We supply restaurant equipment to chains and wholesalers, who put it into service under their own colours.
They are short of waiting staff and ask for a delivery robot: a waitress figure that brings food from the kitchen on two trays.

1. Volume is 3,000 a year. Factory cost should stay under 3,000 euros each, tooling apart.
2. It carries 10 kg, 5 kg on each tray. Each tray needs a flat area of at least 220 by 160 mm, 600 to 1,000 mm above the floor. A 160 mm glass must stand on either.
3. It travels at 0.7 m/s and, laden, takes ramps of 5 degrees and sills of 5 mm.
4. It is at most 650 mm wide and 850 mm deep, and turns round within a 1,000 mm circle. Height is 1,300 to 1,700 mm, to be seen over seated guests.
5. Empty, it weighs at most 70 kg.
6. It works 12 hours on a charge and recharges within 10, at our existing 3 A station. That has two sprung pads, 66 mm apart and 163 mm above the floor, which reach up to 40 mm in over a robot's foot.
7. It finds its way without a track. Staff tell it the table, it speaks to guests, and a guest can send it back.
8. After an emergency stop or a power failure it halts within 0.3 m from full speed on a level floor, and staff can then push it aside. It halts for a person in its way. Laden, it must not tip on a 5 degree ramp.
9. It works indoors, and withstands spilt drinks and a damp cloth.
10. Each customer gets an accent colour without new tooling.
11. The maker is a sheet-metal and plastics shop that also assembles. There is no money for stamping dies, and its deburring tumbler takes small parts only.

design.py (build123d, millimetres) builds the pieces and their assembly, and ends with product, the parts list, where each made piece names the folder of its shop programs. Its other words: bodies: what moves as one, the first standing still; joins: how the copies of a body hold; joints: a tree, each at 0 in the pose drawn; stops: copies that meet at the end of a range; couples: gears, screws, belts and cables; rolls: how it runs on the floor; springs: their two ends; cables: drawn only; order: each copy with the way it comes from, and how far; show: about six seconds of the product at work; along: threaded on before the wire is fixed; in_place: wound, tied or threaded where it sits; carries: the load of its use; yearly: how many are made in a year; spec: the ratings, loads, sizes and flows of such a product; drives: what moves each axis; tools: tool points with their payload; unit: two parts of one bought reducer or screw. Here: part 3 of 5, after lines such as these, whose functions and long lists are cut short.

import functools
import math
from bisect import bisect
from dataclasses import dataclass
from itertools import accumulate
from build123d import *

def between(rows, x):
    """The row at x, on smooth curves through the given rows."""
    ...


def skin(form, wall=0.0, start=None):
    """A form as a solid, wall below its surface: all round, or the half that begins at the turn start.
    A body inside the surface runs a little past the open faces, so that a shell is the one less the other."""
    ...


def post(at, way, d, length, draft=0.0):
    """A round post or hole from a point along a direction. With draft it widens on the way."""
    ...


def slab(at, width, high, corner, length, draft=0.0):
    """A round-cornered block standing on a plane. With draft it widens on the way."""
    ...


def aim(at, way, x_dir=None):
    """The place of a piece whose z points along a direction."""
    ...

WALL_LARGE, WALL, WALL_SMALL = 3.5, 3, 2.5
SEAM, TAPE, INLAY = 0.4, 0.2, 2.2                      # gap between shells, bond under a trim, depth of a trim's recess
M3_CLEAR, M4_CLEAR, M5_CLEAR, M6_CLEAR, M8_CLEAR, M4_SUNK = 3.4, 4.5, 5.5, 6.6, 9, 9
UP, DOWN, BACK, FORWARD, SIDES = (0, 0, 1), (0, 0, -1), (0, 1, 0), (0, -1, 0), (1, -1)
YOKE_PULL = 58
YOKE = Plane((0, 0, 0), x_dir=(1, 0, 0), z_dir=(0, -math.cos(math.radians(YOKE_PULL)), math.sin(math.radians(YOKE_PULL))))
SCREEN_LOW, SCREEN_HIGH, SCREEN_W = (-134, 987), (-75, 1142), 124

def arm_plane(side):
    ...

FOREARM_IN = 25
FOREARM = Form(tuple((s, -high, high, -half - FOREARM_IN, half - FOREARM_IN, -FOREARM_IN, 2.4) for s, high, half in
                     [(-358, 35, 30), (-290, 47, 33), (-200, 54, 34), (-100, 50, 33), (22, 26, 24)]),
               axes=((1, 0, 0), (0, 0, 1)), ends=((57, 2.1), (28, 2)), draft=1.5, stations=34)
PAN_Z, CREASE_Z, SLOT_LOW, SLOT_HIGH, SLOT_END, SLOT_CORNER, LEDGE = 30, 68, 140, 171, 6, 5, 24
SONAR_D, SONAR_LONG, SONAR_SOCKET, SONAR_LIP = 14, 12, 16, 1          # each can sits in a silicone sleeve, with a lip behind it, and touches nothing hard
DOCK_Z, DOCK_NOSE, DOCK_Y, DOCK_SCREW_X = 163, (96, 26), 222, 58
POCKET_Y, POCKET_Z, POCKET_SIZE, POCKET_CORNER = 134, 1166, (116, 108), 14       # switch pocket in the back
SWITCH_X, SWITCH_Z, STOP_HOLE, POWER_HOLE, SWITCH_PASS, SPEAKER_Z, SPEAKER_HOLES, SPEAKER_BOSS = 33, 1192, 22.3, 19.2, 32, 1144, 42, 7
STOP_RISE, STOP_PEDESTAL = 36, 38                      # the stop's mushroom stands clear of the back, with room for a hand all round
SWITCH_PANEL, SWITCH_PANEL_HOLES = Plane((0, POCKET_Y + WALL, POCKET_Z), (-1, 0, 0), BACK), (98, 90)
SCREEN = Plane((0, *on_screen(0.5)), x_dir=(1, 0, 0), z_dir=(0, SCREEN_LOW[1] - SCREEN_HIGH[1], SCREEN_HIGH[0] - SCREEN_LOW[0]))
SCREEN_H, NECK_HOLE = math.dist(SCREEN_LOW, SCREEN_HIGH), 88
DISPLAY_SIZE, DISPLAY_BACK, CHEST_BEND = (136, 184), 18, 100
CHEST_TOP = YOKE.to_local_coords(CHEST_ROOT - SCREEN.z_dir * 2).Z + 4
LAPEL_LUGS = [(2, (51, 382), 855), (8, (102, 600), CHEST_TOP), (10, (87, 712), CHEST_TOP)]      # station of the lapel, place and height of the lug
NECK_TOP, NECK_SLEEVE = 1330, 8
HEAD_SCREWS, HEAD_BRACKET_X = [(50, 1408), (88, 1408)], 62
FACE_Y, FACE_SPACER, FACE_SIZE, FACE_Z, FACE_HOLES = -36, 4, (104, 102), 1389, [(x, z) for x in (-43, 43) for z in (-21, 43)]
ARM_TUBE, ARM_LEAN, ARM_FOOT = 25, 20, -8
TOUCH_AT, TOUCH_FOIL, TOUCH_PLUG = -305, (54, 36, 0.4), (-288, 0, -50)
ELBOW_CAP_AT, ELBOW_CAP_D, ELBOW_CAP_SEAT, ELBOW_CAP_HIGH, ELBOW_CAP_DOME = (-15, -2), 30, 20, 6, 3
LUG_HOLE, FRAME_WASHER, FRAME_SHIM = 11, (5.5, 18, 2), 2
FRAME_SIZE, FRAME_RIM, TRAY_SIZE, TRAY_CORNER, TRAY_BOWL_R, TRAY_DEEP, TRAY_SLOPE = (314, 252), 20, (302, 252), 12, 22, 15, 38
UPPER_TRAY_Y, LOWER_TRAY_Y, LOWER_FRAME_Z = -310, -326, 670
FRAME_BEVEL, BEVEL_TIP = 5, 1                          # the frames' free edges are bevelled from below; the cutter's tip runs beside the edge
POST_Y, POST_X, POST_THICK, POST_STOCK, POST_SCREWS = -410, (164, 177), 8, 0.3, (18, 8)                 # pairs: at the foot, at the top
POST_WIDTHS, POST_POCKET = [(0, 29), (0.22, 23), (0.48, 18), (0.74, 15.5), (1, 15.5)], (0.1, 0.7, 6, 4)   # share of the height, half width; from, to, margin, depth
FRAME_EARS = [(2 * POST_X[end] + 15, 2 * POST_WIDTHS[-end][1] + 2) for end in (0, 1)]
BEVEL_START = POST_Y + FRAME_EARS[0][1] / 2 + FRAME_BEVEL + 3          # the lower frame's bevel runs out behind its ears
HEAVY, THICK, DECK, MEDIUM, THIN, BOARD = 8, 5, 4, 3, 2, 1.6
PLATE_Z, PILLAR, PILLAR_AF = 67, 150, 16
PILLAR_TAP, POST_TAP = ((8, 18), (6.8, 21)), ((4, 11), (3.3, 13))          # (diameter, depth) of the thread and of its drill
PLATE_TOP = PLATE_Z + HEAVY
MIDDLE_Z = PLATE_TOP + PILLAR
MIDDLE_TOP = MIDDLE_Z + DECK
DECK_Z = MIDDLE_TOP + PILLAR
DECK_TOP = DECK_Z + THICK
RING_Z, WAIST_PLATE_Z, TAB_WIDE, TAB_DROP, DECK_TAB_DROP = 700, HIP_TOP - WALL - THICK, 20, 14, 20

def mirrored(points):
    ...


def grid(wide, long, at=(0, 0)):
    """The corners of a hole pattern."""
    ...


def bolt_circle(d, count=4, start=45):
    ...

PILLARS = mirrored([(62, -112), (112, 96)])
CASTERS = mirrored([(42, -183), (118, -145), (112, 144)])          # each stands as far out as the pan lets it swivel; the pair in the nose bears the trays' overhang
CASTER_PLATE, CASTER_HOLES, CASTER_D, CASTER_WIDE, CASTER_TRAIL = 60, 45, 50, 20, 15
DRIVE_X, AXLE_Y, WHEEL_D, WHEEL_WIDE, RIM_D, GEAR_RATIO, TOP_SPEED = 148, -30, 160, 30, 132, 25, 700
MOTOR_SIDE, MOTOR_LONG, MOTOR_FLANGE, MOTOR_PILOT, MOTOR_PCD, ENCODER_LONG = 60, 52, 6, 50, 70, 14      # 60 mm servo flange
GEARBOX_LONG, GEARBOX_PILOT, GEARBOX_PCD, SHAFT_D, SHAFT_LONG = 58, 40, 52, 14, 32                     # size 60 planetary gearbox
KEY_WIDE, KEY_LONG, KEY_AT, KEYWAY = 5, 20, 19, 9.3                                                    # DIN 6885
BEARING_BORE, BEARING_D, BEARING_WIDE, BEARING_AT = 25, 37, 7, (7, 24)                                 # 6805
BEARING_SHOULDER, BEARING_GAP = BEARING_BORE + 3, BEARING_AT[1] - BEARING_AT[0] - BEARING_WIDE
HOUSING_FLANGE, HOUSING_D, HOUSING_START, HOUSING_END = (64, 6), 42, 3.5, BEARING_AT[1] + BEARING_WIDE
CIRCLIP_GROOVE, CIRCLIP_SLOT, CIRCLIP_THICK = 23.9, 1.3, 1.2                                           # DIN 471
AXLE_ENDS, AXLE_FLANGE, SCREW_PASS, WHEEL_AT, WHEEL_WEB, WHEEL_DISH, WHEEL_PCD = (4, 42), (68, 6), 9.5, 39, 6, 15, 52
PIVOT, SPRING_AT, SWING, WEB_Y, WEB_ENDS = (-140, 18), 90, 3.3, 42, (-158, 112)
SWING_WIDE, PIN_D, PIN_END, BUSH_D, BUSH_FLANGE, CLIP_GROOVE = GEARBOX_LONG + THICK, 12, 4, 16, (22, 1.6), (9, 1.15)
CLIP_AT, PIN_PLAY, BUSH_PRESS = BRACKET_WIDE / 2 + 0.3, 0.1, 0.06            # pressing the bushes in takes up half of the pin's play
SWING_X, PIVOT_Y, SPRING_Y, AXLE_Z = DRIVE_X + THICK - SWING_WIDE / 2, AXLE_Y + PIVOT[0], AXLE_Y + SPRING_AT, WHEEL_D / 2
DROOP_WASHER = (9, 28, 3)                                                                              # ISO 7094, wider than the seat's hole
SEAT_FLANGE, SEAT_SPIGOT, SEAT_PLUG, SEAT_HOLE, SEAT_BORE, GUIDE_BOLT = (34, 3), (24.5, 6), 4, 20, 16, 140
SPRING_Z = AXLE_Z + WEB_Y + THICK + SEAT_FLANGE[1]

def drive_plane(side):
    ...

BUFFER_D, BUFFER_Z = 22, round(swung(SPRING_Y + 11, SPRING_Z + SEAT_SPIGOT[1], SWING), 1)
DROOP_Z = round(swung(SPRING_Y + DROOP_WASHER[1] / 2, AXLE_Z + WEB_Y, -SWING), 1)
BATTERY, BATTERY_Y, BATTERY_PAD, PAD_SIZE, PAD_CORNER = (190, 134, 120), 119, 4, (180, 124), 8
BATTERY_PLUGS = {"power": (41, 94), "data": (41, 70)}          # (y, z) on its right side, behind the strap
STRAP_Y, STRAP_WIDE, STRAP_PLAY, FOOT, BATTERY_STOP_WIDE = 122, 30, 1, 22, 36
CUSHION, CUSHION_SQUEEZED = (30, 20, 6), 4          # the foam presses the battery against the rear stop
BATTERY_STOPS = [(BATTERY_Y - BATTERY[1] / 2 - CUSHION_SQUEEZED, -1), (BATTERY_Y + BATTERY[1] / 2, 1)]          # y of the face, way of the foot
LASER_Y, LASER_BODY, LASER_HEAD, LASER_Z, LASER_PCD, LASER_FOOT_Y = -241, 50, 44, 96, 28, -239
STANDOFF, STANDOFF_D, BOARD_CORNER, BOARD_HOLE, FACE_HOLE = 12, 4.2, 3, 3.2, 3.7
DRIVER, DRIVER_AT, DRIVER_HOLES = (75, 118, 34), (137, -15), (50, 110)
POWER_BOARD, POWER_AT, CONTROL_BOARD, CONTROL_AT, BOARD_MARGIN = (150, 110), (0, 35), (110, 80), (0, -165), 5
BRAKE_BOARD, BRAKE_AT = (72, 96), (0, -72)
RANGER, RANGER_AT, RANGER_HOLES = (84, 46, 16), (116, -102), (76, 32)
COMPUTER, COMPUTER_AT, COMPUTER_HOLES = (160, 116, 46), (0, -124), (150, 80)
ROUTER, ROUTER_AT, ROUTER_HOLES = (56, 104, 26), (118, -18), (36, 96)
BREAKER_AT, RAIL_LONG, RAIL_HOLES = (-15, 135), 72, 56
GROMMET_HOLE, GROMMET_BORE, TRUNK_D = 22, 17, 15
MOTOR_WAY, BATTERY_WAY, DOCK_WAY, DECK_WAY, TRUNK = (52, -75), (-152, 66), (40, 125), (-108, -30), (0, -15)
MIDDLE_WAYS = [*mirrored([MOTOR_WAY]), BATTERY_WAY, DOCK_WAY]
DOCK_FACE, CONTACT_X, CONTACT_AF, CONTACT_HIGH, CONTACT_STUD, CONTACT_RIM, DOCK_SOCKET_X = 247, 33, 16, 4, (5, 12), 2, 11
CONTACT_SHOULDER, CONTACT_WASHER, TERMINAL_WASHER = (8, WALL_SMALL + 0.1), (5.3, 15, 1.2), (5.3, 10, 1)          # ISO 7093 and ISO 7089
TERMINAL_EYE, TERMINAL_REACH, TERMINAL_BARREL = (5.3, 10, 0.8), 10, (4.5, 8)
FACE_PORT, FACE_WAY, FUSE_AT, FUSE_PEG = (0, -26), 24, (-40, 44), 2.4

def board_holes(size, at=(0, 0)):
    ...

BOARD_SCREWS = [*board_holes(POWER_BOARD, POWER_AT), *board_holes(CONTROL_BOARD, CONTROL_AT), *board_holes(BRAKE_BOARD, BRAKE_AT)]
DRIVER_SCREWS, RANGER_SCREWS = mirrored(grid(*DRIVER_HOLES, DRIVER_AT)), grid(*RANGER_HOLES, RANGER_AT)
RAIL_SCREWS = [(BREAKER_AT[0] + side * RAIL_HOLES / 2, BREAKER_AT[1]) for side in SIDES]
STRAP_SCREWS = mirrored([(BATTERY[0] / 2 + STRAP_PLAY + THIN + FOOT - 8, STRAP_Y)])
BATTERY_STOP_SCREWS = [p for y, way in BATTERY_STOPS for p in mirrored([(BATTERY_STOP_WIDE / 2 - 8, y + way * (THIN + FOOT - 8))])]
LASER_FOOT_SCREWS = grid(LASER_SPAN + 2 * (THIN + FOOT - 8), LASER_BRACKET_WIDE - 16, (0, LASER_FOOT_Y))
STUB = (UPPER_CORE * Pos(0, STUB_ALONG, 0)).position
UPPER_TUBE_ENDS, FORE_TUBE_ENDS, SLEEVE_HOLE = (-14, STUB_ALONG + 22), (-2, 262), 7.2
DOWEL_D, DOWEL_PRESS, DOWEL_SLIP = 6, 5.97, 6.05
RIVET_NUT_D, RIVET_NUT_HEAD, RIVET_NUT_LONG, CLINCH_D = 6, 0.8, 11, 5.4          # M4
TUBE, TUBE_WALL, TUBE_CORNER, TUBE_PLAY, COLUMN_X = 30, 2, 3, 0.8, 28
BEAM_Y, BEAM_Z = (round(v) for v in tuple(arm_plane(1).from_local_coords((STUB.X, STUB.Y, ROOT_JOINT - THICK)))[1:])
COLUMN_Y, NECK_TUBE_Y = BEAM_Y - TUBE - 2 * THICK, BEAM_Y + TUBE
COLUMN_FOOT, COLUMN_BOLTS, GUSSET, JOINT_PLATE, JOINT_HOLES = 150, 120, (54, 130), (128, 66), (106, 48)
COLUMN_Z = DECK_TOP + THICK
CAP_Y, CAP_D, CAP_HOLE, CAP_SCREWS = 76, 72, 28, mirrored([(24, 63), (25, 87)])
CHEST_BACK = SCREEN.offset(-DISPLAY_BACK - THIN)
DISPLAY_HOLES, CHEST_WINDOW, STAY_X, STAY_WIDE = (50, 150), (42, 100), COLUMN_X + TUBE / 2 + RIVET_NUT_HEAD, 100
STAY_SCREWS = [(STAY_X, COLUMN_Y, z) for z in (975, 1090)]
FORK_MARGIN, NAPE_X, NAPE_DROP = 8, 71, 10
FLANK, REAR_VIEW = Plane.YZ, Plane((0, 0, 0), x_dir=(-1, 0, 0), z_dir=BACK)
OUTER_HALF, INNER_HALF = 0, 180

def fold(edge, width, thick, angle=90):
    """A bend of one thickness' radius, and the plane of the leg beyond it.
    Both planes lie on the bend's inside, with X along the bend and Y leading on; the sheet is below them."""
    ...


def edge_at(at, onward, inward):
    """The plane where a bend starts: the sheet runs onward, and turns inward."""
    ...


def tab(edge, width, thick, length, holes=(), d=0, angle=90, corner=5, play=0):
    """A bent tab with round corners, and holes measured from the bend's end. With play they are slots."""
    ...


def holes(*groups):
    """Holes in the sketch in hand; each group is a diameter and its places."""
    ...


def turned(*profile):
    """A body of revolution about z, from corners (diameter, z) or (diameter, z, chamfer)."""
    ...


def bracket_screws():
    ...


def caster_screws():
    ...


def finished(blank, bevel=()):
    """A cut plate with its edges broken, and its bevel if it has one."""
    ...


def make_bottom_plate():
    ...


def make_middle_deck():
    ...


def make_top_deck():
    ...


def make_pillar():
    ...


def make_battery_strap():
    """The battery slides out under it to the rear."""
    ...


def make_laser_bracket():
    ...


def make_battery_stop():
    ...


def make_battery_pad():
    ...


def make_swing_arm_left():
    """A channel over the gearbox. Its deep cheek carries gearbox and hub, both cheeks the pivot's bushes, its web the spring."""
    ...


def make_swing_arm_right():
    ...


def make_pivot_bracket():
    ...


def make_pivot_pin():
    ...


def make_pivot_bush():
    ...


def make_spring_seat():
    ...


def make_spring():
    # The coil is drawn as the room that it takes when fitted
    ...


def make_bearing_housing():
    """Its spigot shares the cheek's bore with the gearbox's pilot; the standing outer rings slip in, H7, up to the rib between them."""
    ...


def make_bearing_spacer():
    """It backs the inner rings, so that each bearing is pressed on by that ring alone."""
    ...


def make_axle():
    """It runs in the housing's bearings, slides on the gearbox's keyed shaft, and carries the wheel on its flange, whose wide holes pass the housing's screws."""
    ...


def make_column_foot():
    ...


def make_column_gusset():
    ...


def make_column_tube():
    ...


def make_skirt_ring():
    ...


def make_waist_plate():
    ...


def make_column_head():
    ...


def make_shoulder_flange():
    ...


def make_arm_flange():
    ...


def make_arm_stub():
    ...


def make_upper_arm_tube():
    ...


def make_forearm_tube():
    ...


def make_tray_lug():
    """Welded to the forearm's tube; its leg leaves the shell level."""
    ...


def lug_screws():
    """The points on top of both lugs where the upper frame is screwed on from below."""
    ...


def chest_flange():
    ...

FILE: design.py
def fork_lugs():
    """The lapel's two lugs on one prong of the chest plate's flange, in the flange's plane."""
    lugs = [chest_flange()[1].to_local_coords(YOKE.from_local_coords((x, s, CHEST_TOP))) for _, (x, s), _ in LAPEL_LUGS[1:]]
    return [(abs(p.X), p.Y) for p in lugs]


def nape_edges():
    """Where a tab turns down from each prong's tip."""
    leg = chest_flange()[1]
    return [edge_at(leg.from_local_coords((0, fork_lugs()[1][1] + FORK_MARGIN)) + Vector(side * NAPE_X, 0), leg.y_dir, leg.z_dir) for side in SIDES]


def nape_screws():
    """The faces of the rivet nuts in those tabs, where the torso bears."""
    return [fold(edge, TAB_WIDE, THIN, 180 - YOKE_PULL)[1].from_local_coords((0, NAPE_DROP, -THIN - RIVET_NUT_HEAD)) for edge in nape_edges()]


def make_chest_plate():
    """It carries the display. Its forked flange carries lapel and bib, and is screwed to the torso at both tips."""
    (bend, leg), ((x0, y0), (x1, y1)), half = chest_flange(), fork_lugs(), DISPLAY_SIZE[0] / 2
    tip, inner = y1 + FORK_MARGIN, NAPE_X - TAB_WIDE / 2 - 7
    fork = [(half, 0), (half, 6), (x0 + 9, y0 - 9), (x0 + 9, y0 + 12), (x1 + FORK_MARGIN, tip), (inner, tip), (x1 - 20, y0 + 10)]
    with BuildPart() as plate:
        with BuildSketch(CHEST_BACK) as back:
            with Locations((0, CHEST_BEND)):
                Rectangle(2 * half, CHEST_BEND + DISPLAY_HOLES[1] / 2 + 10, align=(Align.CENTER, Align.MAX))
            fillet(back.vertices().group_by(Axis.Y)[0], 8)
            RectangleRounded(*CHEST_WINDOW, 8, mode=Mode.SUBTRACT)
            holes((M3_CLEAR, grid(*DISPLAY_HOLES)))
        extrude(amount=THIN)
        with BuildSketch(leg) as flange:
            Polygon(*fork, *((-x, y) for x, y in fork[::-1]), align=None)
            fillet(flange.vertices().filter_by_position(Axis.Y, 1, 999), 5)
            holes((M4_CLEAR, mirrored([(x0, y0), (x1, y1)])))
        extrude(amount=-THIN)
        add([bend, *(tab(edge, TAB_WIDE, THIN, NAPE_DROP + 8, [(0, NAPE_DROP)], RIVET_NUT_D, 180 - YOKE_PULL) for edge in nape_edges())])
    return plate.part


def stay_plane(x):
    return Plane(CHEST_BACK.from_local_coords((x, 0, 0)), (1, 0, 0), -SCREEN.z_dir)

def make_chest_stay():
    """An angle: its foot is welded to the chest plate's back, its web screwed to the column's side. Both stays point the same way."""
    def on_web(screw, back=0, up=0):
        return tuple(leg.to_local_coords(stay_plane(STAY_X).to_local_coords(Vector(screw) + Vector(0, back, up))))[:2]

    (bend, leg), (low, high), half = fold(edge_at((2 * THIN, 0, THIN), (-1, 0, 0), UP), STAY_WIDE, THIN), STAY_SCREWS, STAY_WIDE / 2
    with BuildPart() as stay:
        with BuildSketch() as foot:
            with Locations((2 * THIN, 0)):
                Rectangle(20, STAY_WIDE, align=(Align.MIN, Align.CENTER))
            fillet(foot.vertices().group_by(Axis.X)[-1], 5)
        extrude(amount=THIN)
        with BuildSketch(leg) as web:
            Polygon((half, 0), (half, 14), on_web(low, 9, -12), on_web(high, 9, 10), (-half, 14), (-half, 0), align=None)
            fillet(web.vertices().filter_by_position(Axis.Y, 1, 999), 7)
            holes((M4_CLEAR, [on_web(low), on_web(high)]))
        extrude(amount=-THIN)
        add(bend)
    return stay.part


def make_head_bracket():
    """It stands on the neck. Its side legs carry the head's halves, its front leg the face board and the visor."""
    floor, flat, front = NECK_TOP + WALL_SMALL + MEDIUM, HEAD_BRACKET_X - 2 * MEDIUM, FACE_Y + 2 * MEDIUM
    (y0, high), (y1, _) = HEAD_SCREWS
    face = [(x, FACE_Z + z - floor - MEDIUM) for x, z in FACE_HOLES]
    with BuildPart() as bracket:
        with BuildSketch(Plane.XY.offset(floor)) as base:
            with Locations((0, front)):
                Rectangle(2 * flat, NECK_TUBE_Y + 20 - front, align=(Align.CENTER, Align.MIN))
            fillet(base.vertices(), 5)
            holes((M5_CLEAR, CAP_SCREWS), (CAP_HOLE, [(0, NECK_TUBE_Y)]))
        extrude(amount=-MEDIUM)
        for side in SIDES:
            add(tab(edge_at((side * flat, (y0 + y1) / 2, floor), (side, 0, 0), UP), y1 - y0 + 18, MEDIUM, high + 9 - floor - MEDIUM,
                    [(way * (y1 - y0) / 2, high - floor - MEDIUM) for way in SIDES], CLINCH_D))
        add(tab(edge_at((0, front, floor), FORWARD, UP), FACE_SIZE[0] - 4, MEDIUM, max(z for _, z in face) + 7, face, 4.2))
        add(post((FACE_PORT[0], FACE_Y, FACE_Z + FACE_PORT[1]), BACK, FACE_WAY, MEDIUM), mode=Mode.SUBTRACT)
    return bracket.part


def make_dock_block():
    """The insulating nose that carries the charging contacts, from its flange at z = 0 outward. A hexagon rim keeps each contact from turning."""
    (wide, high), deep = DOCK_NOSE, DOCK_FACE - DOCK_Y + 4
    with BuildPart() as block:
        add(slab(Plane((0, 0, 0), (1, 0, 0), DOWN), 2 * DOCK_SCREW_X + 14, high + 6, 6, WALL_SMALL, 1))
        add(slab(Plane((0, 0, deep), (1, 0, 0), DOWN), wide - 1, high - 1, 4.5, deep, 1))
        add(slab(Plane((0, 0, deep - WALL_SMALL), (1, 0, 0), DOWN), wide - 1 - 2 * WALL_SMALL, high - 1 - 2 * WALL_SMALL, 2, deep, 1), mode=Mode.SUBTRACT)
        for flats, taper, mode in ((CONTACT_AF + 0.2 + 2 * CONTACT_RIM, 1, Mode.ADD), (CONTACT_AF + 0.2, -1, Mode.SUBTRACT)):
            for side in SIDES:
                with BuildSketch(Plane((side * CONTACT_X, 0, deep))):
                    RegularPolygon(flats / 2, 6, major_radius=False)
                extrude(amount=CONTACT_RIM, taper=taper, mode=mode)
        add([post((side * x, 0, deep), DOWN, d, deep + 3) for side in SIDES for x, d in ((CONTACT_X, CONTACT_SHOULDER[0] + 0.2), (DOCK_SOCKET_X, 8.2), (DOCK_SCREW_X, 3.8))], mode=Mode.SUBTRACT)
    return block.part


def contact_blank():
    """All that is turned of a contact, with its head as wide as the bar's corners."""
    (d, long), (shoulder, neck), corners = CONTACT_STUD, CONTACT_SHOULDER, 1.16 * CONTACT_AF
    return turned((0, -neck - long), (d, -neck - long, 0.5), (d, -neck), (shoulder, -neck, 0.2), (shoulder, 0), (corners, 0), (corners, CONTACT_HIGH, 1.6), (0, CONTACT_HIGH))


def make_dock_contact():
    with BuildPart() as contact:
        add(contact_blank())
        with BuildSketch():
            RegularPolygon(CONTACT_AF / 2, 6, major_radius=False)
        extrude(amount=CONTACT_SHOULDER[1] + CONTACT_STUD[1], both=True, mode=Mode.INTERSECT)
    return contact.part


def bare_board(size, *drilled):
    # A board is drawn without the parts and sockets that are soldered to it
    with BuildPart() as board:
        with BuildSketch():
            RectangleRounded(*size, BOARD_CORNER)
            holes(*drilled)
        extrude(amount=BOARD)
    return board.part


def make_power_board():
    return bare_board(POWER_BOARD, (BOARD_HOLE, board_holes(POWER_BOARD)), (FUSE_PEG, [FUSE_AT]))


def make_control_board():
    return bare_board(CONTROL_BOARD, (BOARD_HOLE, board_holes(CONTROL_BOARD)))


def make_brake_board():
    return bare_board(BRAKE_BOARD, (BOARD_HOLE, board_holes(BRAKE_BOARD)))


def make_face_board():
    return bare_board(FACE_SIZE, (FACE_HOLE, FACE_HOLES))


# ---------------------------------------------------------------- trays and elbow caps

UPPER_FRAME_Z = lug_screws()[0].Z + FRAME_SHIM
POST_HIGH = UPPER_FRAME_Z - LOWER_FRAME_Z - HEAVY
BOWL = tuple(size - 2 * FRAME_RIM for size in FRAME_SIZE)


def make_tray():
    slope = math.radians(TRAY_SLOPE)
    inset = WALL_SMALL * (1 / math.cos(slope) - math.tan(slope))
    with BuildPart() as tray:
        with BuildSketch():
            RectangleRounded(*TRAY_SIZE, TRAY_CORNER)
        extrude(amount=WALL_SMALL, taper=3)
        with BuildSketch():
            RectangleRounded(BOWL[0] - 1, BOWL[1] - 1, TRAY_BOWL_R)
        extrude(amount=-TRAY_DEEP, taper=TRAY_SLOPE)
        with BuildSketch(Plane.XY.offset(WALL_SMALL)):
            RectangleRounded(BOWL[0] - 1 - 2 * inset, BOWL[1] - 1 - 2 * inset, TRAY_BOWL_R - inset)
        extrude(amount=-TRAY_DEEP, taper=TRAY_SLOPE, mode=Mode.SUBTRACT)
        fillet(tray.edges().filter_by_position(Axis.Z, WALL_SMALL - TRAY_DEEP - 0.1, WALL_SMALL - TRAY_DEEP + 0.1), 4)
        fillet(tray.edges().group_by(Axis.Z)[0], 4 + WALL_SMALL)
    return tray.part


def post_screws(end):
    """The screws at the foot (0) or the top (1) of both posts."""
    return grid(2 * POST_X[end], 2 * POST_SCREWS[end], (0, POST_Y))


def bevel_section(at, inward):
    deep = FRAME_BEVEL + BEVEL_TIP
    return Face(Wire.make_polygon([at, at + Vector(inward) * deep, at + Vector(UP) * deep]))


def front_bevel(middle):
    return Solid.extrude(bevel_section(Vector(-FRAME_SIZE[0] / 2, middle - FRAME_SIZE[1] / 2 - BEVEL_TIP), BACK), (FRAME_SIZE[0], 0, 0))


def rear_bevel(middle):
    """Round the rear, from ear to ear."""
    x, rear = FRAME_SIZE[0] / 2 + BEVEL_TIP, middle + FRAME_SIZE[1] / 2 + BEVEL_TIP
    way = FilletPolyline((x, BEVEL_START), (x, rear), (-x, rear), (-x, BEVEL_START), radius=TRAY_CORNER + BEVEL_TIP)
    run_outs = [Solid.revolve(bevel_section(at, (-side, 0, 0)), 90, Axis(at, (0, 0, side))) for side in SIDES for at in [Vector(side * x, BEVEL_START)]]
    return [Solid.sweep(bevel_section(Vector(x, BEVEL_START), (-1, 0, 0)), way.wire()), *run_outs]


def tray_frame(middle, end, tapped=()):
    """The frame that a tray hangs in, with an ear for each post. The posts' screws are sunk in its top or its underside."""
    with BuildPart() as frame:
        with BuildSketch() as outline:
            with Locations((0, middle)):
                RectangleRounded(*FRAME_SIZE, TRAY_CORNER)
            with Locations((0, POST_Y)):
                RectangleRounded(*FRAME_EARS[end], 4)
            with Locations((0, middle)):
                RectangleRounded(*BOWL, TRAY_BOWL_R, mode=Mode.SUBTRACT)
            if tapped:
                holes((5, tapped))
        extrude(amount=HEAVY)
        with Locations(Plane.XY.offset(HEAVY) if end else Plane((0, 0, 0), (-1, 0, 0), DOWN)):
            with Locations(*post_screws(end)):
                CounterSinkHole(M4_CLEAR / 2, M4_SUNK / 2, counter_sink_angle=90)
    return frame.part


def upper_frame_blank():
    return tray_frame(UPPER_TRAY_Y, 1, [(p.X, p.Y) for p in lug_screws()])


def lower_frame_blank():
    return tray_frame(LOWER_TRAY_Y, 0)


def make_upper_frame():
    """Its sides bear on the arms' lugs, and have no bevel."""
    return finished(upper_frame_blank(), [front_bevel(UPPER_TRAY_Y)])


def make_lower_frame():
    return finished(lower_frame_blank(), [front_bevel(LOWER_TRAY_Y), *rear_bevel(LOWER_TRAY_Y)])


def post_casting():
    """The post leans outward, and flares toward its foot. Its outer face, +x, has a sunken panel. Both ends have stock for grinding."""
    def outline(x, low, high, margin):
        shares = [low + (high - low) * k / 4 for k in range(5)]
        flank = [Vector(x + (POST_X[1] - POST_X[0]) * t, between(POST_WIDTHS, t)[1] - margin, t * POST_HIGH) for t in shares]
        other = [Vector(p.X, -p.Y, p.Z) for p in flank[::-1]]
        return Wire([Edge.make_spline(flank), Edge.make_line(flank[-1], other[0]), Edge.make_spline(other), Edge.make_line(other[-1], flank[0])])

    (low, high, margin, deep), more = POST_POCKET, POST_STOCK / POST_HIGH
    with BuildPart() as strut:
        add(Solid.make_loft([outline(-POST_THICK / 2, -more, 1 + more, 0), outline(POST_THICK / 2, -more / 4, 1 + more / 4, 0.3)], ruled=True))
        add(Solid.make_loft([outline(POST_THICK / 2 - deep, low + 0.005, high - 0.005, margin + 1), outline(POST_THICK / 2 + 1, low, high, margin)], ruled=True), mode=Mode.SUBTRACT)
        fillet(strut.faces(Select.LAST).sort_by(SortBy.AREA)[-2].edges(), 1)
    return strut.part


def post_holes():
    return [((POST_X[end] - POST_X[0], side * POST_SCREWS[end], end * POST_HIGH), DOWN if end else UP) for end in (0, 1) for side in SIDES]


def make_tray_post():
    with BuildPart() as strut:
        add(post_casting())
        split(bisect_by=Plane.XY)
        split(bisect_by=Plane.XY.offset(POST_HIGH), keep=Keep.BOTTOM)
        add([post(at, way, *size) for at, way in post_holes() for size in POST_TAP], mode=Mode.SUBTRACT)
    return strut.part


def make_elbow_cap():
    with BuildPart() as cap:
        with BuildSketch(Plane.XZ):
            with BuildLine():
                Polyline((0, ELBOW_CAP_HIGH + ELBOW_CAP_DOME), (0, 0), (ELBOW_CAP_D / 2 - 0.5, 0), (ELBOW_CAP_D / 2, 0.5), (ELBOW_CAP_D / 2, ELBOW_CAP_HIGH))
                TangentArc((0, ELBOW_CAP_HIGH + ELBOW_CAP_DOME), (ELBOW_CAP_D / 2, ELBOW_CAP_HIGH), tangent=(1, 0))
            make_face()
        revolve(axis=Axis.Z)
    return cap.part


# ---------------------------------------------------------------- bought parts

HEADS = {"ISO4762": {4: (7, 4), 5: (8.5, 5), 6: (10, 6)}, "ISO7380": {3: (5.7, 1.65), 4: (7.6, 2.2), 5: (9.5, 2.75), 6: (10.5, 3.3)},
         "ISO7045": {3: (5.6, 2.4), 4: (8, 3.1)}, "TAPPING": {2.9: (5.5, 2.41), 3.5: (6.6, 2.9), 4.2: (8, 3.49)}, "ISO10642": {4: (9, 2.48)}, "ISO4017": {8: (13, 5.3)}}
NUTS = {5: (8, 4.7, 6.2), 6: (10, 5.2, 7), 8: (13, 6.8, 9.2)}          # across flats, height, height with a nylon insert


def hexagon(flats, high, bore=0):
    with BuildPart() as part:
        with BuildSketch():
            RegularPolygon(flats / 2, 6, major_radius=False)
            if bore:
                Circle(bore / 2, mode=Mode.SUBTRACT)
        extrude(amount=high)
    return part.part


def ring(bore, outside, high, z=0):
    return turned((bore, z), (outside, z), (outside, z + high), (bore, z + high))


def make_screw(name):
    kind, size = name.split()
    d, length = (float(v) for v in size.lstrip("M").split("x"))
    head, high = HEADS[kind][d]
    tip = [(0.2 * d, -length), (d, 0.8 * d - length)] if kind == "TAPPING" else [(d, -length, min(0.12 * d, 0.6))]
    top = {"ISO4762": [(d, 0), (head, 0), (head, high, 0.1 * high), (0, high)], "ISO7380": [(d, 0), (head, 0), (head, 0.2 * high), (0.8 * head, 0.6 * high), (0.42 * head, high), (0, high)],
           "ISO10642": [(d, -high), (head, 0), (0, 0)], "ISO4017": [(d, 0), (0, 0)]}.get(kind, [(d, 0), (head, 0), (head, 0.5 * high), (0.63 * head, high), (0, high)])
    with BuildPart() as screw:
        add(turned((0, -length), *tip, *top))
        if kind == "ISO4017":
            add(hexagon(head, high))
        else:
            with BuildSketch(Plane.XY.offset(top[-1][1])):
                if kind in ("ISO7045", "TAPPING"):
                    Rectangle(0.5 * head, 0.2 * d)
                    Rectangle(0.2 * d, 0.5 * head)
                else:
                    RegularPolygon((0.4 if kind == "ISO4762" else 0.31) * d, 6, major_radius=False)
            extrude(amount=-0.55 * high, mode=Mode.SUBTRACT)
    return screw.part


SHELL_WASHER = (4, 9, 0.8)


def make_shell_screw(length):
    """ISO 10644, from the face of its captive washer."""
    with BuildPart() as screw:
        add([Pos(0, 0, SHELL_WASHER[2]) * make_screw(f"ISO7045 M4x{length}"), ring(*SHELL_WASHER)])
    return screw.part


def make_lock_nut(d):
    flats, high, whole = NUTS[d]
    with BuildPart() as nut:
        add([hexagon(flats, high, d), turned((d, high), (0.94 * flats, high), (0.8 * flats, whole), (d, whole))])
    return nut.part


def make_rivet_nut():
    """From the face of its head, which lies on the tube."""
    # The bulge that setting raises behind the wall is left out
    return turned((M4_CLEAR, 0), (9, 0), (9, -RIVET_NUT_HEAD), (RIVET_NUT_D, -RIVET_NUT_HEAD), (RIVET_NUT_D, -RIVET_NUT_LONG, 0.4), (4, -RIVET_NUT_LONG), (4, -4), (M4_CLEAR, -4))


def make_liner_post():
    with BuildPart() as spacer:
        add([hexagon(7, SLOT_LOW - PLATE_TOP), post((0, 0, 0), DOWN, 4, 6)])
        add(post((0, 0, SLOT_LOW - PLATE_TOP), DOWN, 4, 10), mode=Mode.SUBTRACT)
    return spacer.part


def make_sonar_sleeve():
    """From the back of the can. It is drawn free: can and socket squeeze it by a sixth."""
    bore, outside = SONAR_D - 0.2, SONAR_SOCKET + 0.5
    return turned((SONAR_D - 3, -SONAR_LIP), (outside, -SONAR_LIP, 0.6), (outside, SONAR_LONG), (bore, SONAR_LONG, 0.4), (bore, 0), (SONAR_D - 3, 0))


def make_ring_terminal():
    """Its barrel, toward +x, stands along the stud."""
    (bore, eye, thick), (barrel, long) = TERMINAL_EYE, TERMINAL_BARREL
    with BuildPart() as terminal:
        with BuildSketch():
            Circle(eye / 2)
            Rectangle(TERMINAL_REACH, barrel - 0.5, align=(Align.MIN, Align.CENTER))
            Circle(bore / 2, mode=Mode.SUBTRACT)
        extrude(amount=thick)
        add(post((TERMINAL_REACH, 0, 0), UP, barrel, long))
    return terminal.part


def make_cable_tie():
    with BuildPart() as tie:
        add([ring(TRUNK_D, TRUNK_D + 2.6, 4.8), slab(Plane((0, -TRUNK_D / 2 - 3.5, 0)), 7, 6, 1, 4.8)])
    return tie.part


def open_ring(bore, outside, thick, mouth):
    with BuildPart() as clip:
        add(ring(bore, outside, thick))
        Box(outside, mouth, 3 * thick, align=(Align.MIN, Align.CENTER, Align.CENTER), mode=Mode.SUBTRACT)
    return clip.part


def make_grommet(sheet):
    return turned((GROMMET_BORE, -2), (GROMMET_HOLE - 1, -2), (GROMMET_HOLE + 2.4, 0), (GROMMET_HOLE, 0), (GROMMET_HOLE, sheet), (GROMMET_HOLE + 5, sheet),
                  (GROMMET_HOLE + 5, sheet + 2, 0.8), (GROMMET_BORE, sheet + 2))


def make_caster_plate():
    with BuildPart() as plate:
        with BuildSketch():
            RectangleRounded(CASTER_PLATE, CASTER_PLATE, 7)
            holes((M6_CLEAR, grid(CASTER_HOLES, CASTER_HOLES)))
        extrude(amount=-MEDIUM)
        add(turned((0, -MEDIUM), (38, -MEDIUM), (38, -9, 2), (12, -9), (12, -13.2), (20, -13.2), (20, -16, 1), (0, -16)))
    return plate.part


def make_caster_fork():
    axle, inside = (CASTER_TRAIL, CASTER_D / 2 - PLATE_Z), CASTER_WIDE / 2 + 0.2
    with BuildPart() as fork:
        add(ring(12.1, 38, 4, -13.1))
        for side in SIDES:
            with BuildSketch(FLANK.offset(side * inside)) as leg:
                Polygon((-13, -13), (axle[0] - 6, axle[1] - 8), (axle[0] + 10, axle[1] - 8), (13, -13), align=None)
                fillet(leg.vertices().group_by(Axis.Y)[0], 5)
            extrude(amount=side * 2.5)
        add(post((-inside, *axle), (1, 0, 0), 7.9, 2 * inside))
    return fork.part


def make_caster_wheel():
    return turned((8, -CASTER_WIDE / 2), (CASTER_D, -CASTER_WIDE / 2, 3), (CASTER_D, CASTER_WIDE / 2, 3), (8, CASTER_WIDE / 2))


def make_wheel_rim():
    near, far = WHEEL_AT - WHEEL_DISH, WHEEL_AT - WHEEL_DISH + WHEEL_WIDE
    with BuildPart() as wheel:
        add(turned((BEARING_BORE, WHEEL_AT, 0.5), (RIM_D - 14, WHEEL_AT), (RIM_D - 10, near), (RIM_D, near), (RIM_D, far), (RIM_D - 10, far),
                   (RIM_D - 14, WHEEL_AT + WHEEL_WEB), (BEARING_BORE, WHEEL_AT + WHEEL_WEB)))
        add([post((x, y, WHEEL_AT), UP, d, WHEEL_WEB) for d, places in ((M6_CLEAR, bolt_circle(WHEEL_PCD, 4, 0)), (20, bolt_circle(88, 6, 0))) for x, y in places], mode=Mode.SUBTRACT)
    return wheel.part


def make_tyre():
    with BuildPart() as tyre:
        add(ring(RIM_D, WHEEL_D, WHEEL_WIDE, WHEEL_AT - WHEEL_DISH))
        fillet(tyre.edges().filter_by(GeomType.CIRCLE).group_by(SortBy.RADIUS)[-1], 6)
    return tyre.part


def make_gearbox_case():
    with BuildPart() as case:
        add(turned((0, -GEARBOX_LONG), (MOTOR_SIDE, -GEARBOX_LONG), (MOTOR_SIDE, 0, 0.5), (GEARBOX_PILOT, 0), (GEARBOX_PILOT, 3, 0.5), (0, 3)))
        add(slab(Plane.XY.offset(-GEARBOX_LONG), MOTOR_SIDE, MOTOR_SIDE, 4, 12))
        add(turned((0, -GEARBOX_LONG), (MOTOR_PILOT + 0.05, -GEARBOX_LONG), (MOTOR_PILOT + 0.05, 4 - GEARBOX_LONG), (26.2, 4 - GEARBOX_LONG), (26.2, -30.1), (42.2, -30.1), (42.2, -11.9),
                   (17.1, -11.9), (17.1, 3), (0, 3)), mode=Mode.SUBTRACT)
        add([post((x, y, 0), DOWN, 5, 10) for x, y in bolt_circle(GEARBOX_PCD)] + [post((x, y, -GEARBOX_LONG), UP, 4, 12) for x, y in bolt_circle(MOTOR_PCD)], mode=Mode.SUBTRACT)
    return case.part


def make_key():
    with BuildPart() as key:
        with BuildSketch(Plane((SHAFT_D / 2 - 3, 0, KEY_AT), UP, (1, 0, 0))):
            SlotOverall(KEY_LONG, KEY_WIDE)
        extrude(amount=KEY_WIDE)
    return key.part


def make_gearbox_output():
    with BuildPart() as output:
        add(turned((10.2, -30), (42, -30), (42, -12), (17, -12), (17, 3), (SHAFT_D - 0.02, 3), (SHAFT_D - 0.02, SHAFT_LONG, 0.5), (0, SHAFT_LONG), (0, -16), (10.2, -16)))
        add(make_key(), mode=Mode.SUBTRACT)
    return output.part


def motor_shaft(play):
    """The motor's 8 mm shaft with its flat, from the motor's face."""
    return post((0, 0, -GEARBOX_LONG), UP, 8 + play, 22 + play) - Solid.make_box(2, 8, 20, Plane((3.5 + play / 2, -4, 4 - GEARBOX_LONG)))


def make_gearbox_input():
    with BuildPart() as sun:
        add(turned((0, 5 - GEARBOX_LONG), (26, 5 - GEARBOX_LONG), (26, -30.2), (10, -30.2), (10, -16.2), (0, -16.2)))
        add(motor_shaft(0.02), mode=Mode.SUBTRACT)
    return sun.part


MOTOR_BACK = -GEARBOX_LONG - MOTOR_LONG
MOTOR_PLUG, ENCODER_PLUG = (0, MOTOR_SIDE / 2 + 8, MOTOR_BACK + 16), (0, 31, MOTOR_BACK - ENCODER_LONG / 2)


def make_motor_stator():
    with BuildPart() as stator:
        with BuildSketch(Plane.XY.offset(MOTOR_BACK)) as body:
            Rectangle(MOTOR_SIDE, MOTOR_SIDE)
            chamfer(body.vertices(), 17)
        extrude(amount=MOTOR_LONG)
        add(slab(Plane.XY.offset(-GEARBOX_LONG - MOTOR_FLANGE), MOTOR_SIDE, MOTOR_SIDE, 4, MOTOR_FLANGE))
        add([post((0, 0, -GEARBOX_LONG), UP, MOTOR_PILOT, 3), slab(Plane(MOTOR_PLUG, (1, 0, 0), (0, -1, 0)), 20, 14, 2, 9)])
        add([post((0, 0, MOTOR_BACK), UP, 8.1, MOTOR_LONG + 3), post((0, 0, MOTOR_BACK + 8.9), UP, 31, MOTOR_LONG - 17.8)], mode=Mode.SUBTRACT)
        add([post((x, y, -GEARBOX_LONG), DOWN, M4_CLEAR, MOTOR_FLANGE) for x, y in bolt_circle(MOTOR_PCD)], mode=Mode.SUBTRACT)
    return stator.part


def make_motor_rotor():
    with BuildPart() as rotor:
        add([motor_shaft(0), post((0, 0, MOTOR_BACK - 8), UP, 8, MOTOR_LONG + 8), post((0, 0, MOTOR_BACK + 9), UP, 30, MOTOR_LONG - 18)])
    return rotor.part


def make_encoder():
    with BuildPart() as encoder:
        add([turned((0, MOTOR_BACK - ENCODER_LONG), (50, MOTOR_BACK - ENCODER_LONG, 1.5), (50, MOTOR_BACK), (9, MOTOR_BACK), (9, MOTOR_BACK - 9), (0, MOTOR_BACK - 9)),
             slab(Plane(ENCODER_PLUG, (1, 0, 0), (0, -1, 0)), 16, 9, 2, 9)])
    return encoder.part


PLUG_HIGH = 8
DRIVER_PLUGS = {"supply": (-22, 36), "motor": (-22, 12), "encoder": (-22, -12), "bus": (-22, -36)}
COMPUTER_PLUGS = {"supply": (-54, 44), "control": (-36, 44), "laser": (-18, 44), "router": (50, 44)}
ROUTER_PLUGS = {"computer": (0, -28), "display": (0, 0), "supply": (0, 28)}
RANGER_PLUGS = {"control": (-21, 12), **{k: (21 - 14 * k, -12) for k in range(4)}}


def cased(size, screws, d, plugs):
    """An electronic unit: a case on a 2 mm mounting plate, with its sockets on top."""
    across = size[0] - 2 * abs(screws[0][0]) < size[1] - 2 * abs(screws[0][1])
    with BuildPart() as unit:
        with BuildSketch():
            RectangleRounded(*size[:2], 3)
            holes((d, screws))
        extrude(amount=THIN)
        add(slab(Plane.XY, size[0] - 22 * across, size[1] - 20 * (not across), 3, size[2]))
        add([slab(Plane((*at, size[2])), 12, 14, 1, PLUG_HIGH) for at in plugs])
    return unit.part


def make_driver():
    return cased(DRIVER, grid(*DRIVER_HOLES), M4_CLEAR, DRIVER_PLUGS.values())


def make_computer():
    with BuildPart() as computer:
        add(cased(COMPUTER, grid(*COMPUTER_HOLES), M3_CLEAR, COMPUTER_PLUGS.values()))
        with BuildSketch(Plane((0, -14, COMPUTER[2]))):
            with GridLocations(10, 0, 13, 1):
                Rectangle(2.5, 80)
        extrude(amount=PLUG_HIGH)
    return computer.part


def make_router():
    return cased(ROUTER, grid(*ROUTER_HOLES), M4_CLEAR, ROUTER_PLUGS.values())


def make_ranger():
    return cased(RANGER, grid(*RANGER_HOLES), M4_CLEAR, RANGER_PLUGS.values())


def make_battery():
    with BuildPart() as battery:
        add(slab(Plane.XY, *BATTERY[:2], 5, BATTERY[2]))
        chamfer(battery.faces().sort_by(Axis.Z)[-1].edges(), 2)
        add([slab(Plane((-BATTERY[0] / 2, *at), BACK, (-1, 0, 0)), 20, 12, 2, PLUG_HIGH) for at in BATTERY_PLUGS.values()])
    return battery.part


RAIL_HIGH, BREAKER_SHOULDER, BREAKER_TERMINAL = 7.5, 52, 32


def make_rail():
    """A length of 35 mm top-hat rail, EN 60715."""
    half = [(13.5, 0), (13.5, RAIL_HIGH - 1), (17.5, RAIL_HIGH - 1), (17.5, RAIL_HIGH), (12.5, RAIL_HIGH), (12.5, 1)]
    with BuildPart() as rail:
        with BuildSketch(FLANK):
            Polygon(*half, *((-y, z) for y, z in half[::-1]), align=None)
        extrude(amount=RAIL_LONG / 2, both=True)
        add([post((side * RAIL_HOLES / 2, 0, 0), UP, M4_CLEAR, 1) for side in SIDES], mode=Mode.SUBTRACT)
    return rail.part


def make_breaker():
    half = [(17, RAIL_HIGH - 1), (17, 3), (40, 3), (40, BREAKER_SHOULDER), (22.5, BREAKER_SHOULDER), (22.5, 70), (5, 70), (4, 80)]
    with BuildPart() as breaker:
        with BuildSketch(FLANK):
            Polygon(*half, *((-y, z) for y, z in half[::-1]), align=None)
            with Locations((0, RAIL_HIGH - 0.5)):
                Rectangle(35.1, 1, mode=Mode.SUBTRACT)
        extrude(amount=18, both=True)
    return breaker.part


LASER_PLUG = (0, LASER_BODY / 2 + 5, 16)


def make_laser():
    body, top = SLOT_LOW - 2 - LASER_Z, SLOT_HIGH - 2 - LASER_Z
    with BuildPart() as laser:
        add([turned((0, 0), (LASER_BODY, 0, 1), (LASER_BODY, body, 1), (LASER_HEAD, body), (LASER_HEAD - 1, top, 1.5), (0, top)), post(LASER_PLUG, FORWARD, 10, 8)])
        add([post((x, y, 0), UP, 3, 6) for x, y in bolt_circle(LASER_PCD, 3, 90)], mode=Mode.SUBTRACT)
    return laser.part


DISPLAY_PLUGS = [(side * 12, 20, -DISPLAY_BACK - PLUG_HIGH) for side in SIDES]


def make_display():
    """An 8 inch panel computer. Its glass stands in the bib's window."""
    with BuildPart() as display:
        add([slab(Plane.XY.offset(-DISPLAY_BACK), *DISPLAY_SIZE, 5, DISPLAY_BACK - WALL - 0.5), *(slab(Plane(at), 14, 12, 1, PLUG_HIGH) for at in DISPLAY_PLUGS)])
        add([post((x, y, -DISPLAY_BACK), UP, 3, 6) for x, y in grid(*DISPLAY_HOLES)], mode=Mode.SUBTRACT)
        with BuildSketch(Plane((0, -1.2, -WALL - 0.5))):
            Rectangle(SCREEN_W - 1, SCREEN_H - 3.6)
        extrude(amount=WALL - 0.5)
    return display.part


STOP_DEEP, BUTTON_DEEP = 42, 34


def make_stop_button():
    return turned((0, -STOP_DEEP), (20, -STOP_DEEP), (20, -16), (22, -16), (22, 0), (29, 0), (29, 10), (20, 10), (20, 16), (40, 16), (40, 27, 4), (0, 28))


def make_power_button():
    return turned((0, -BUTTON_DEEP), (17, -BUTTON_DEEP), (17, -14), (19, -14), (19, 0), (22, 0), (22, 2, 1), (15, 2), (15, 2.6), (0, 2.6))


def make_speaker():
    with BuildPart() as speaker:
        with BuildSketch():
            RectangleRounded(SPEAKER_HOLES + 8, SPEAKER_HOLES + 8, 4)
            holes((3.2, grid(SPEAKER_HOLES, SPEAKER_HOLES)))
        extrude(amount=-THIN)
        add(turned((0, -16), (26, -16), (26, -9), (46, -THIN), (0, -THIN)))
        add(turned((0, -6), (14, -6), (42, 0), (0, 0)), mode=Mode.SUBTRACT)
    return speaker.part


def make_touch_sensor():
    """Its electrode is a foil, stuck to the inside of the forearm's shell right behind the hand's pad. The foil carries the amplifier."""
    (long, wide, thick), wall = TOUCH_FOIL, INLAY + WALL_SMALL + 0.05
    with BuildPart() as sensor:
        add(skin(FOREARM, wall, INNER_HALF) & slab(Plane((TOUCH_AT, 0, -FOREARM_IN - 5), (1, 0, 0), DOWN), long, wide, 6, 40))
        add(skin(FOREARM, wall + thick, INNER_HALF) - slab(Plane(TOUCH_PLUG, (1, 0, 0), DOWN), 14, 11, 1, 10), mode=Mode.SUBTRACT)
    return sensor.part


# ---------------------------------------------------------------- places

def on_drive(side, x=0, y=0, z=0, flip=False):
    return drive_plane(side).location * Location((side * x, y, z), (180 * flip, 0, 0))


def on_arm(side, at=(0, 0, 0), turn=0, flip=False):
    x, y, z = at
    return arm_plane(side).location * Location((side * x, y, z), (0, 0, side * turn)) * Rot(180 * flip, 0, 0)


def on_root(side, z, x=0, y=0):
    """A place on the axis of an arm's stub, turned with the upper tube."""
    return on_arm(side, (STUB.X, STUB.Y, z), -ARM_LEAN) * Pos(x, y)


def on_forearm(side):
    return on_arm(side, (0, 0, -FOREARM_IN), 90)


def half_turn(side):
    return Rot(0, 0, 90 - 90 * side)


def level(places, z, way=UP):
    return [aim((x, y, z), way) for x, y in places]


def sunk(places, way, by):
    """Screw heads that bear some way from their points."""
    return [aim(Vector(at) + Vector(way) * by, way) for at in places]


def on_studs(*under):
    """The places on both contacts' studs, past the shoulder and the washers under them. X points to the robot's middle."""
    return [aim((-side * CONTACT_X, DOCK_FACE - CONTACT_SHOULDER[1] - sum(size[2] for size in under), DOCK_Z), FORWARD, (side, 0, 0)) for side in SIDES]


PIVOT_AT = [(side * SWING_X, PIVOT_Y, AXLE_Z + PIVOT[1]) for side in SIDES]
SPRINGS_AT = mirrored([(SWING_X, SPRING_Y)])
COLUMN_BOLTS_AT = grid(COLUMN_BOLTS, COLUMN_BOLTS, (0, COLUMN_Y))
JOINT = Plane((0, COLUMN_Y + TUBE / 2, BEAM_Z), (-1, 0, 0), BACK)
DOCK = Plane((0, DOCK_Y - 4, DOCK_Z), (-1, 0, 0), BACK)
DOCK_DEEP = DOCK_FACE - DOCK_Y + 4
SWITCHES_AT = [SWITCH_PANEL.location * Pos(x, SWITCH_Z - POCKET_Z, z) for x, z in ((SWITCH_X, STOP_RISE), (-SWITCH_X, 0))]
FACE = Plane((0, FACE_Y - FACE_SPACER, FACE_Z), (1, 0, 0), FORWARD)
TRAYS_AT = [(0, UPPER_TRAY_Y, UPPER_FRAME_Z + HEAVY), (0, LOWER_TRAY_Y, LOWER_FRAME_Z + HEAVY)]
BATTERY_Z, BOARD_Z, COMPUTER_Z = PLATE_TOP + BATTERY_PAD, MIDDLE_Z + STANDOFF, DECK_Z + STANDOFF

if __name__ == "__main__":
    screw, shell_screw = functools.cache(make_screw), functools.cache(make_shell_screw)
    pillar, standoff, nut, lock_nut = make_pillar(), ring(3, STANDOFF_D, STANDOFF), hexagon(*NUTS[8][:2], 8), functools.cache(make_lock_nut)
    short_dowel, long_dowel = (turned((0, 0), (DOWEL_D, 0, 0.6), (DOWEL_D, long, 0.6), (0, long)) for long in (10, 12))
    rivet_nut, clinch_nut = make_rivet_nut(), turned((4, -0.9), (CLINCH_D, -0.9), (CLINCH_D, 0), (7.9, 0), (7.9, 2), (4, 2))
    liner_post, tie, sleeve, cushion = make_liner_post(), make_cable_tie(), ring(4.2, SLEEVE_HOLE - 0.2, ARM_TUBE - TUBE_WALL), slab(Plane.XY, *CUSHION[:2], 2, CUSHION[2])
    caster_plate, caster_fork, caster_wheel = make_caster_plate(), make_caster_fork(), make_caster_wheel()
    bracket, pin, bush, e_clip = make_pivot_bracket(), make_pivot_pin(), make_pivot_bush(), open_ring(CLIP_GROOVE[0], 18.5, 1.1, 7.6)
    gear_case, gear_input, gear_output, key = make_gearbox_case(), make_gearbox_input(), make_gearbox_output(), make_key()
    stator, rotor, encoder, driver = make_motor_stator(), make_motor_rotor(), make_encoder(), make_driver()
    housing, axle, circlip, wheel_rim, tyre = make_bearing_housing(), make_axle(), open_ring(CIRCLIP_GROOVE, 29.5, CIRCLIP_THICK, 2), make_wheel_rim(), make_tyre()
    inner_ring, outer_ring, bearing_spacer = ring(BEARING_BORE, 28.8, BEARING_WIDE), ring(28.9, BEARING_D, BEARING_WIDE), make_bearing_spacer()

    seat, spring, washer = make_spring_seat(), make_spring(), ring(*DROOP_WASHER)
    frame_washer, frame_shim, neck_sleeve = ring(*FRAME_WASHER), ring(*FRAME_WASHER[:2], FRAME_SHIM), ring(5.3, NECK_SLEEVE, WALL_SMALL)
    buffer, stud = ring(7.8, BUFFER_D, MIDDLE_Z - NUTS[8][1] - BUFFER_Z), turned((0, -30), (8, -30, 0.6), (8, 0, 0.6), (0, 0))
    battery_stop, thin_grommet, thick_grommet = make_battery_stop(), make_grommet(DECK), make_grommet(THICK)
    column_tube, gusset, shoulder_flange, stay, spacer = make_column_tube(), make_column_gusset(), make_shoulder_flange(), make_chest_stay(), ring(FACE_HOLE, 7, FACE_SPACER)
    arm_flange, stub, upper_tube, fore_tube, lug = make_arm_flange(), make_arm_stub(), make_upper_arm_tube(), make_forearm_tube(), make_tray_lug()
    touch, elbow_cap, tray, tray_post = make_touch_sensor(), make_elbow_cap(), make_tray(), make_tray_post()
    sonar, sonar_sleeve = turned((0, 0), (SONAR_D - 0.1, 0), (SONAR_D - 0.1, SONAR_LONG, 0.5), (0, SONAR_LONG)), make_sonar_sleeve()
    contact, contact_washer, terminal, terminal_washer = make_dock_contact(), ring(*CONTACT_WASHER), make_ring_terminal(), ring(*TERMINAL_WASHER)
    jack, jack_nut = turned((0, -13), (6.5, -13), (6.5, -8), (8, -8), (8, 0), (10, 0), (10, 2), (5.6, 2), (5.6, -7), (0, -7)), hexagon(10, 2, 8)
    receiver = turned((0, -12), (8, -12), (8, 0), (10, 0), (10, 1.5), (5, 3), (0, 3))

    assembly = Compound(children=[
        Pos(0, 0, PLATE_Z) * make_bottom_plate(),  # Bottom plate-1
        *[Pos(x, y, PLATE_Z) * caster_plate for x, y in CASTERS],  # Caster plate
        *[Pos(x, y, PLATE_Z) * caster_fork for x, y in CASTERS],  # Caster fork
        *[aim((x, y + CASTER_TRAIL, CASTER_D / 2), (1, 0, 0)) * caster_wheel for x, y in CASTERS],  # Caster wheel
        *[at * screw("ISO7380 M6x10") for at in level(caster_screws(), PLATE_Z - MEDIUM, DOWN)],  # Caster screw
        *[Pos(x, y, PLATE_TOP) * bracket for x, y, _ in PIVOT_AT],  # Pivot bracket
        *[at * screw("ISO4762 M6x12") for at in level(bracket_screws(), PLATE_TOP + THICK)],  # Bracket screw
        *[aim(at, (1, 0, 0)) * pin for at in PIVOT_AT],  # Pivot pin
        *[aim((x + end * CLIP_AT, y, z), (end, 0, 0), DOWN) * e_clip for x, y, z in PIVOT_AT for end in SIDES],  # Pivot clip
        on_drive(1) * make_swing_arm_left(),  # Left swing arm-1
        on_drive(-1) * make_swing_arm_right(),  # Right swing arm-1
        *[on_drive(side, *PIVOT, z, z < 0) * bush for side in SIDES for z in (THICK, THICK - SWING_WIDE)],  # Pivot bush
        *[on_drive(side) * gear_case for side in SIDES],  # Gearbox case
        *[on_drive(side) * gear_input for side in SIDES],  # Gearbox input
        *[on_drive(side) * gear_output for side in SIDES],  # Gearbox output
        *[on_drive(side) * key for side in SIDES],  # Key
        *[on_drive(side) * stator for side in SIDES],  # Motor stator
        *[on_drive(side) * rotor for side in SIDES],  # Motor rotor
        *[on_drive(side) * encoder for side in SIDES],  # Motor encoder
        *[on_drive(side, x, y, -GEARBOX_LONG - MOTOR_FLANGE, True) * screw("ISO4762 M4x16") for side in SIDES for x, y in bolt_circle(MOTOR_PCD)],  # Motor screw
        *[on_drive(side) * housing for side in SIDES],  # Bearing housing
        *[on_drive(side, x, y, THICK + HOUSING_FLANGE[1]) * screw("ISO4762 M5x20") for side in SIDES for x, y in bolt_circle(GEARBOX_PCD)],  # Housing screw
        *[on_drive(side, z=z) * outer_ring for side in SIDES for z in BEARING_AT],  # Bearing outer ring
        *[on_drive(side, z=z) * inner_ring for side in SIDES for z in BEARING_AT],  # Bearing inner ring
        *[on_drive(side, z=BEARING_AT[1] - BEARING_GAP) * bearing_spacer for side in SIDES],  # Bearing spacer
        *[on_drive(side) * axle for side in SIDES],  # Axle
        *[on_drive(side, z=BEARING_AT[0] - CIRCLIP_THICK) * circlip for side in SIDES],  # Axle circlip
        *[on_drive(side) * wheel_rim for side in SIDES],  # Wheel rim
        *[on_drive(side) * tyre for side in SIDES],  # Tyre
        *[on_drive(side, x, y, WHEEL_AT + WHEEL_WEB) * screw("ISO4762 M6x12") for side in SIDES for x, y in bolt_circle(WHEEL_PCD, 4, 0)],  # Wheel screw
        *[at * seat for at in level(SPRINGS_AT, SPRING_Z - SEAT_FLANGE[1])],  # Spring seat
        *[at * spring for at in level(SPRINGS_AT, SPRING_Z)],  # Suspension spring
        *[at * screw(f"ISO4017 M8x{GUIDE_BOLT}") for at in level(SPRINGS_AT, MIDDLE_TOP)],  # Guide bolt
        *[at * nut for at in level(SPRINGS_AT, MIDDLE_Z, DOWN)],  # Guide nut
        *[at * buffer for at in level(SPRINGS_AT, BUFFER_Z)],  # Bump buffer
        *[at * washer for at in level(SPRINGS_AT, DROOP_Z, DOWN)],  # Droop washer
        *[at * lock_nut(8) for at in level(SPRINGS_AT, DROOP_Z - DROOP_WASHER[2], DOWN)],  # Droop nut

        Pos(0, BATTERY_Y, PLATE_TOP) * make_battery_pad(),  # Battery pad-1
        Pos(0, BATTERY_Y, BATTERY_Z) * make_battery(),  # Battery-1
        Pos(0, STRAP_Y, PLATE_TOP) * make_battery_strap(),  # Battery strap-1
        *[Location((0, y, PLATE_TOP), (0, 0, 90 * way)) * battery_stop for y, way in BATTERY_STOPS],  # Battery stop
        aim((0, BATTERY_STOPS[0][0], PLATE_TOP + 18), BACK, (1, 0, 0)) * cushion,  # Battery cushion-1
        *[at * screw("ISO7045 M4x8") for at in level(STRAP_SCREWS + BATTERY_STOP_SCREWS, PLATE_TOP + THIN)],  # Battery screw
        Pos(0, LASER_FOOT_Y, PLATE_TOP) * make_laser_bracket(),  # Laser bracket-1
        Pos(0, LASER_Y, LASER_Z) * make_laser(),  # Laser scanner-1
        *[aim((x, LASER_Y + y, LASER_Z - THIN), DOWN) * screw("ISO7045 M3x6") for x, y in bolt_circle(LASER_PCD, 3, 90)],  # Laser screw
        *[at * screw("ISO7045 M4x8") for at in level(LASER_FOOT_SCREWS, PLATE_TOP + THIN)],  # Laser bracket screw
        *[Pos(x, y, z) * pillar for z in (PLATE_TOP, MIDDLE_TOP) for x, y in PILLARS],  # Pillar
        *[at * screw("ISO4017 M8x20") for at in level(PILLARS, PLATE_Z, DOWN) + level(PILLARS, DECK_TOP)],  # Pillar bolt
        *[at * stud for at in level(PILLARS, MIDDLE_Z + DECK / 2 + 15)],  # Pillar stud
        Pos(0, 0, MIDDLE_Z) * make_middle_deck(),  # Middle deck-1
        Pos(0, 0, DECK_Z) * make_top_deck(),  # Top deck-1
        *[at * standoff for at in level(BOARD_SCREWS, MIDDLE_Z) + level(grid(*COMPUTER_HOLES, COMPUTER_AT), DECK_Z)],  # Standoff
        *[at * thin_grommet for at in level(MIDDLE_WAYS, MIDDLE_Z) + level([TRUNK], RING_Z)],  # Thin grommet
        *[Pos(*at, z) * thick_grommet for at, z in ((DECK_WAY, DECK_Z), (TRUNK, DECK_TOP), (TRUNK, WAIST_PLATE_Z), ((0, NECK_TUBE_Y), NECK_TOP - THICK))],  # Thick grommet
        *[Pos(side * DRIVER_AT[0], DRIVER_AT[1], MIDDLE_TOP) * half_turn(side) * driver for side in SIDES],  # Servo driver
        *[at * screw("ISO7045 M4x6") for at in level(DRIVER_SCREWS, MIDDLE_TOP + THIN)],  # Driver screw
        Pos(*POWER_AT, BOARD_Z) * make_power_board(),  # Power board-1
        Pos(*CONTROL_AT, BOARD_Z) * make_control_board(),  # Control board-1
        Pos(*BRAKE_AT, BOARD_Z) * make_brake_board(),  # Brake board-1
        *[at * screw("ISO7045 M3x6") for at in level(BOARD_SCREWS, BOARD_Z + BOARD)],  # Board screw
        Pos(*RANGER_AT, MIDDLE_TOP) * make_ranger(),  # Ranging module-1
        *[at * screw("ISO7045 M4x6") for at in level(RANGER_SCREWS, MIDDLE_TOP + THIN)],  # Ranging module screw
        Pos(*BREAKER_AT, MIDDLE_TOP) * make_rail(),  # Breaker rail-1
        *[at * screw("ISO7045 M4x5") for at in level(RAIL_SCREWS, MIDDLE_TOP + 1)],  # Rail screw
        Pos(*BREAKER_AT, MIDDLE_TOP) * make_breaker(),  # Breaker-1
        Pos(*COMPUTER_AT, COMPUTER_Z) * make_computer(),  # Computer-1
        *[at * screw("ISO7045 M3x6") for at in level(grid(*COMPUTER_HOLES, COMPUTER_AT), COMPUTER_Z + THIN)],  # Computer screw
        Pos(*ROUTER_AT, DECK_TOP) * make_router(),  # Router-1
        *[at * screw("ISO7045 M4x6") for at in level(grid(*ROUTER_HOLES, ROUTER_AT), DECK_TOP + THIN)],  # Router screw

        Pos(0, 0, DECK_TOP) * make_column_foot(),  # Column foot-1
        *[Pos(side * COLUMN_X, COLUMN_Y, COLUMN_Z) * column_tube for side in SIDES],  # Column tube
        *[aim((x - way * THICK / 2, COLUMN_Y + way * TUBE / 2, COLUMN_Z), (way, 0, 0), (0, way, 0)) * gusset for x in (COLUMN_X, -COLUMN_X) for way in SIDES],  # Column gusset
        Pos(0, 0, RING_Z) * make_skirt_ring(),  # Skirt ring-1
        Pos(0, 0, WAIST_PLATE_Z) * make_waist_plate(),  # Waist plate-1
        JOINT.location * make_column_head(),  # Column head-1
        *[at * screw("ISO4017 M8x25") for at in level(COLUMN_BOLTS_AT, COLUMN_Z)],  # Column bolt
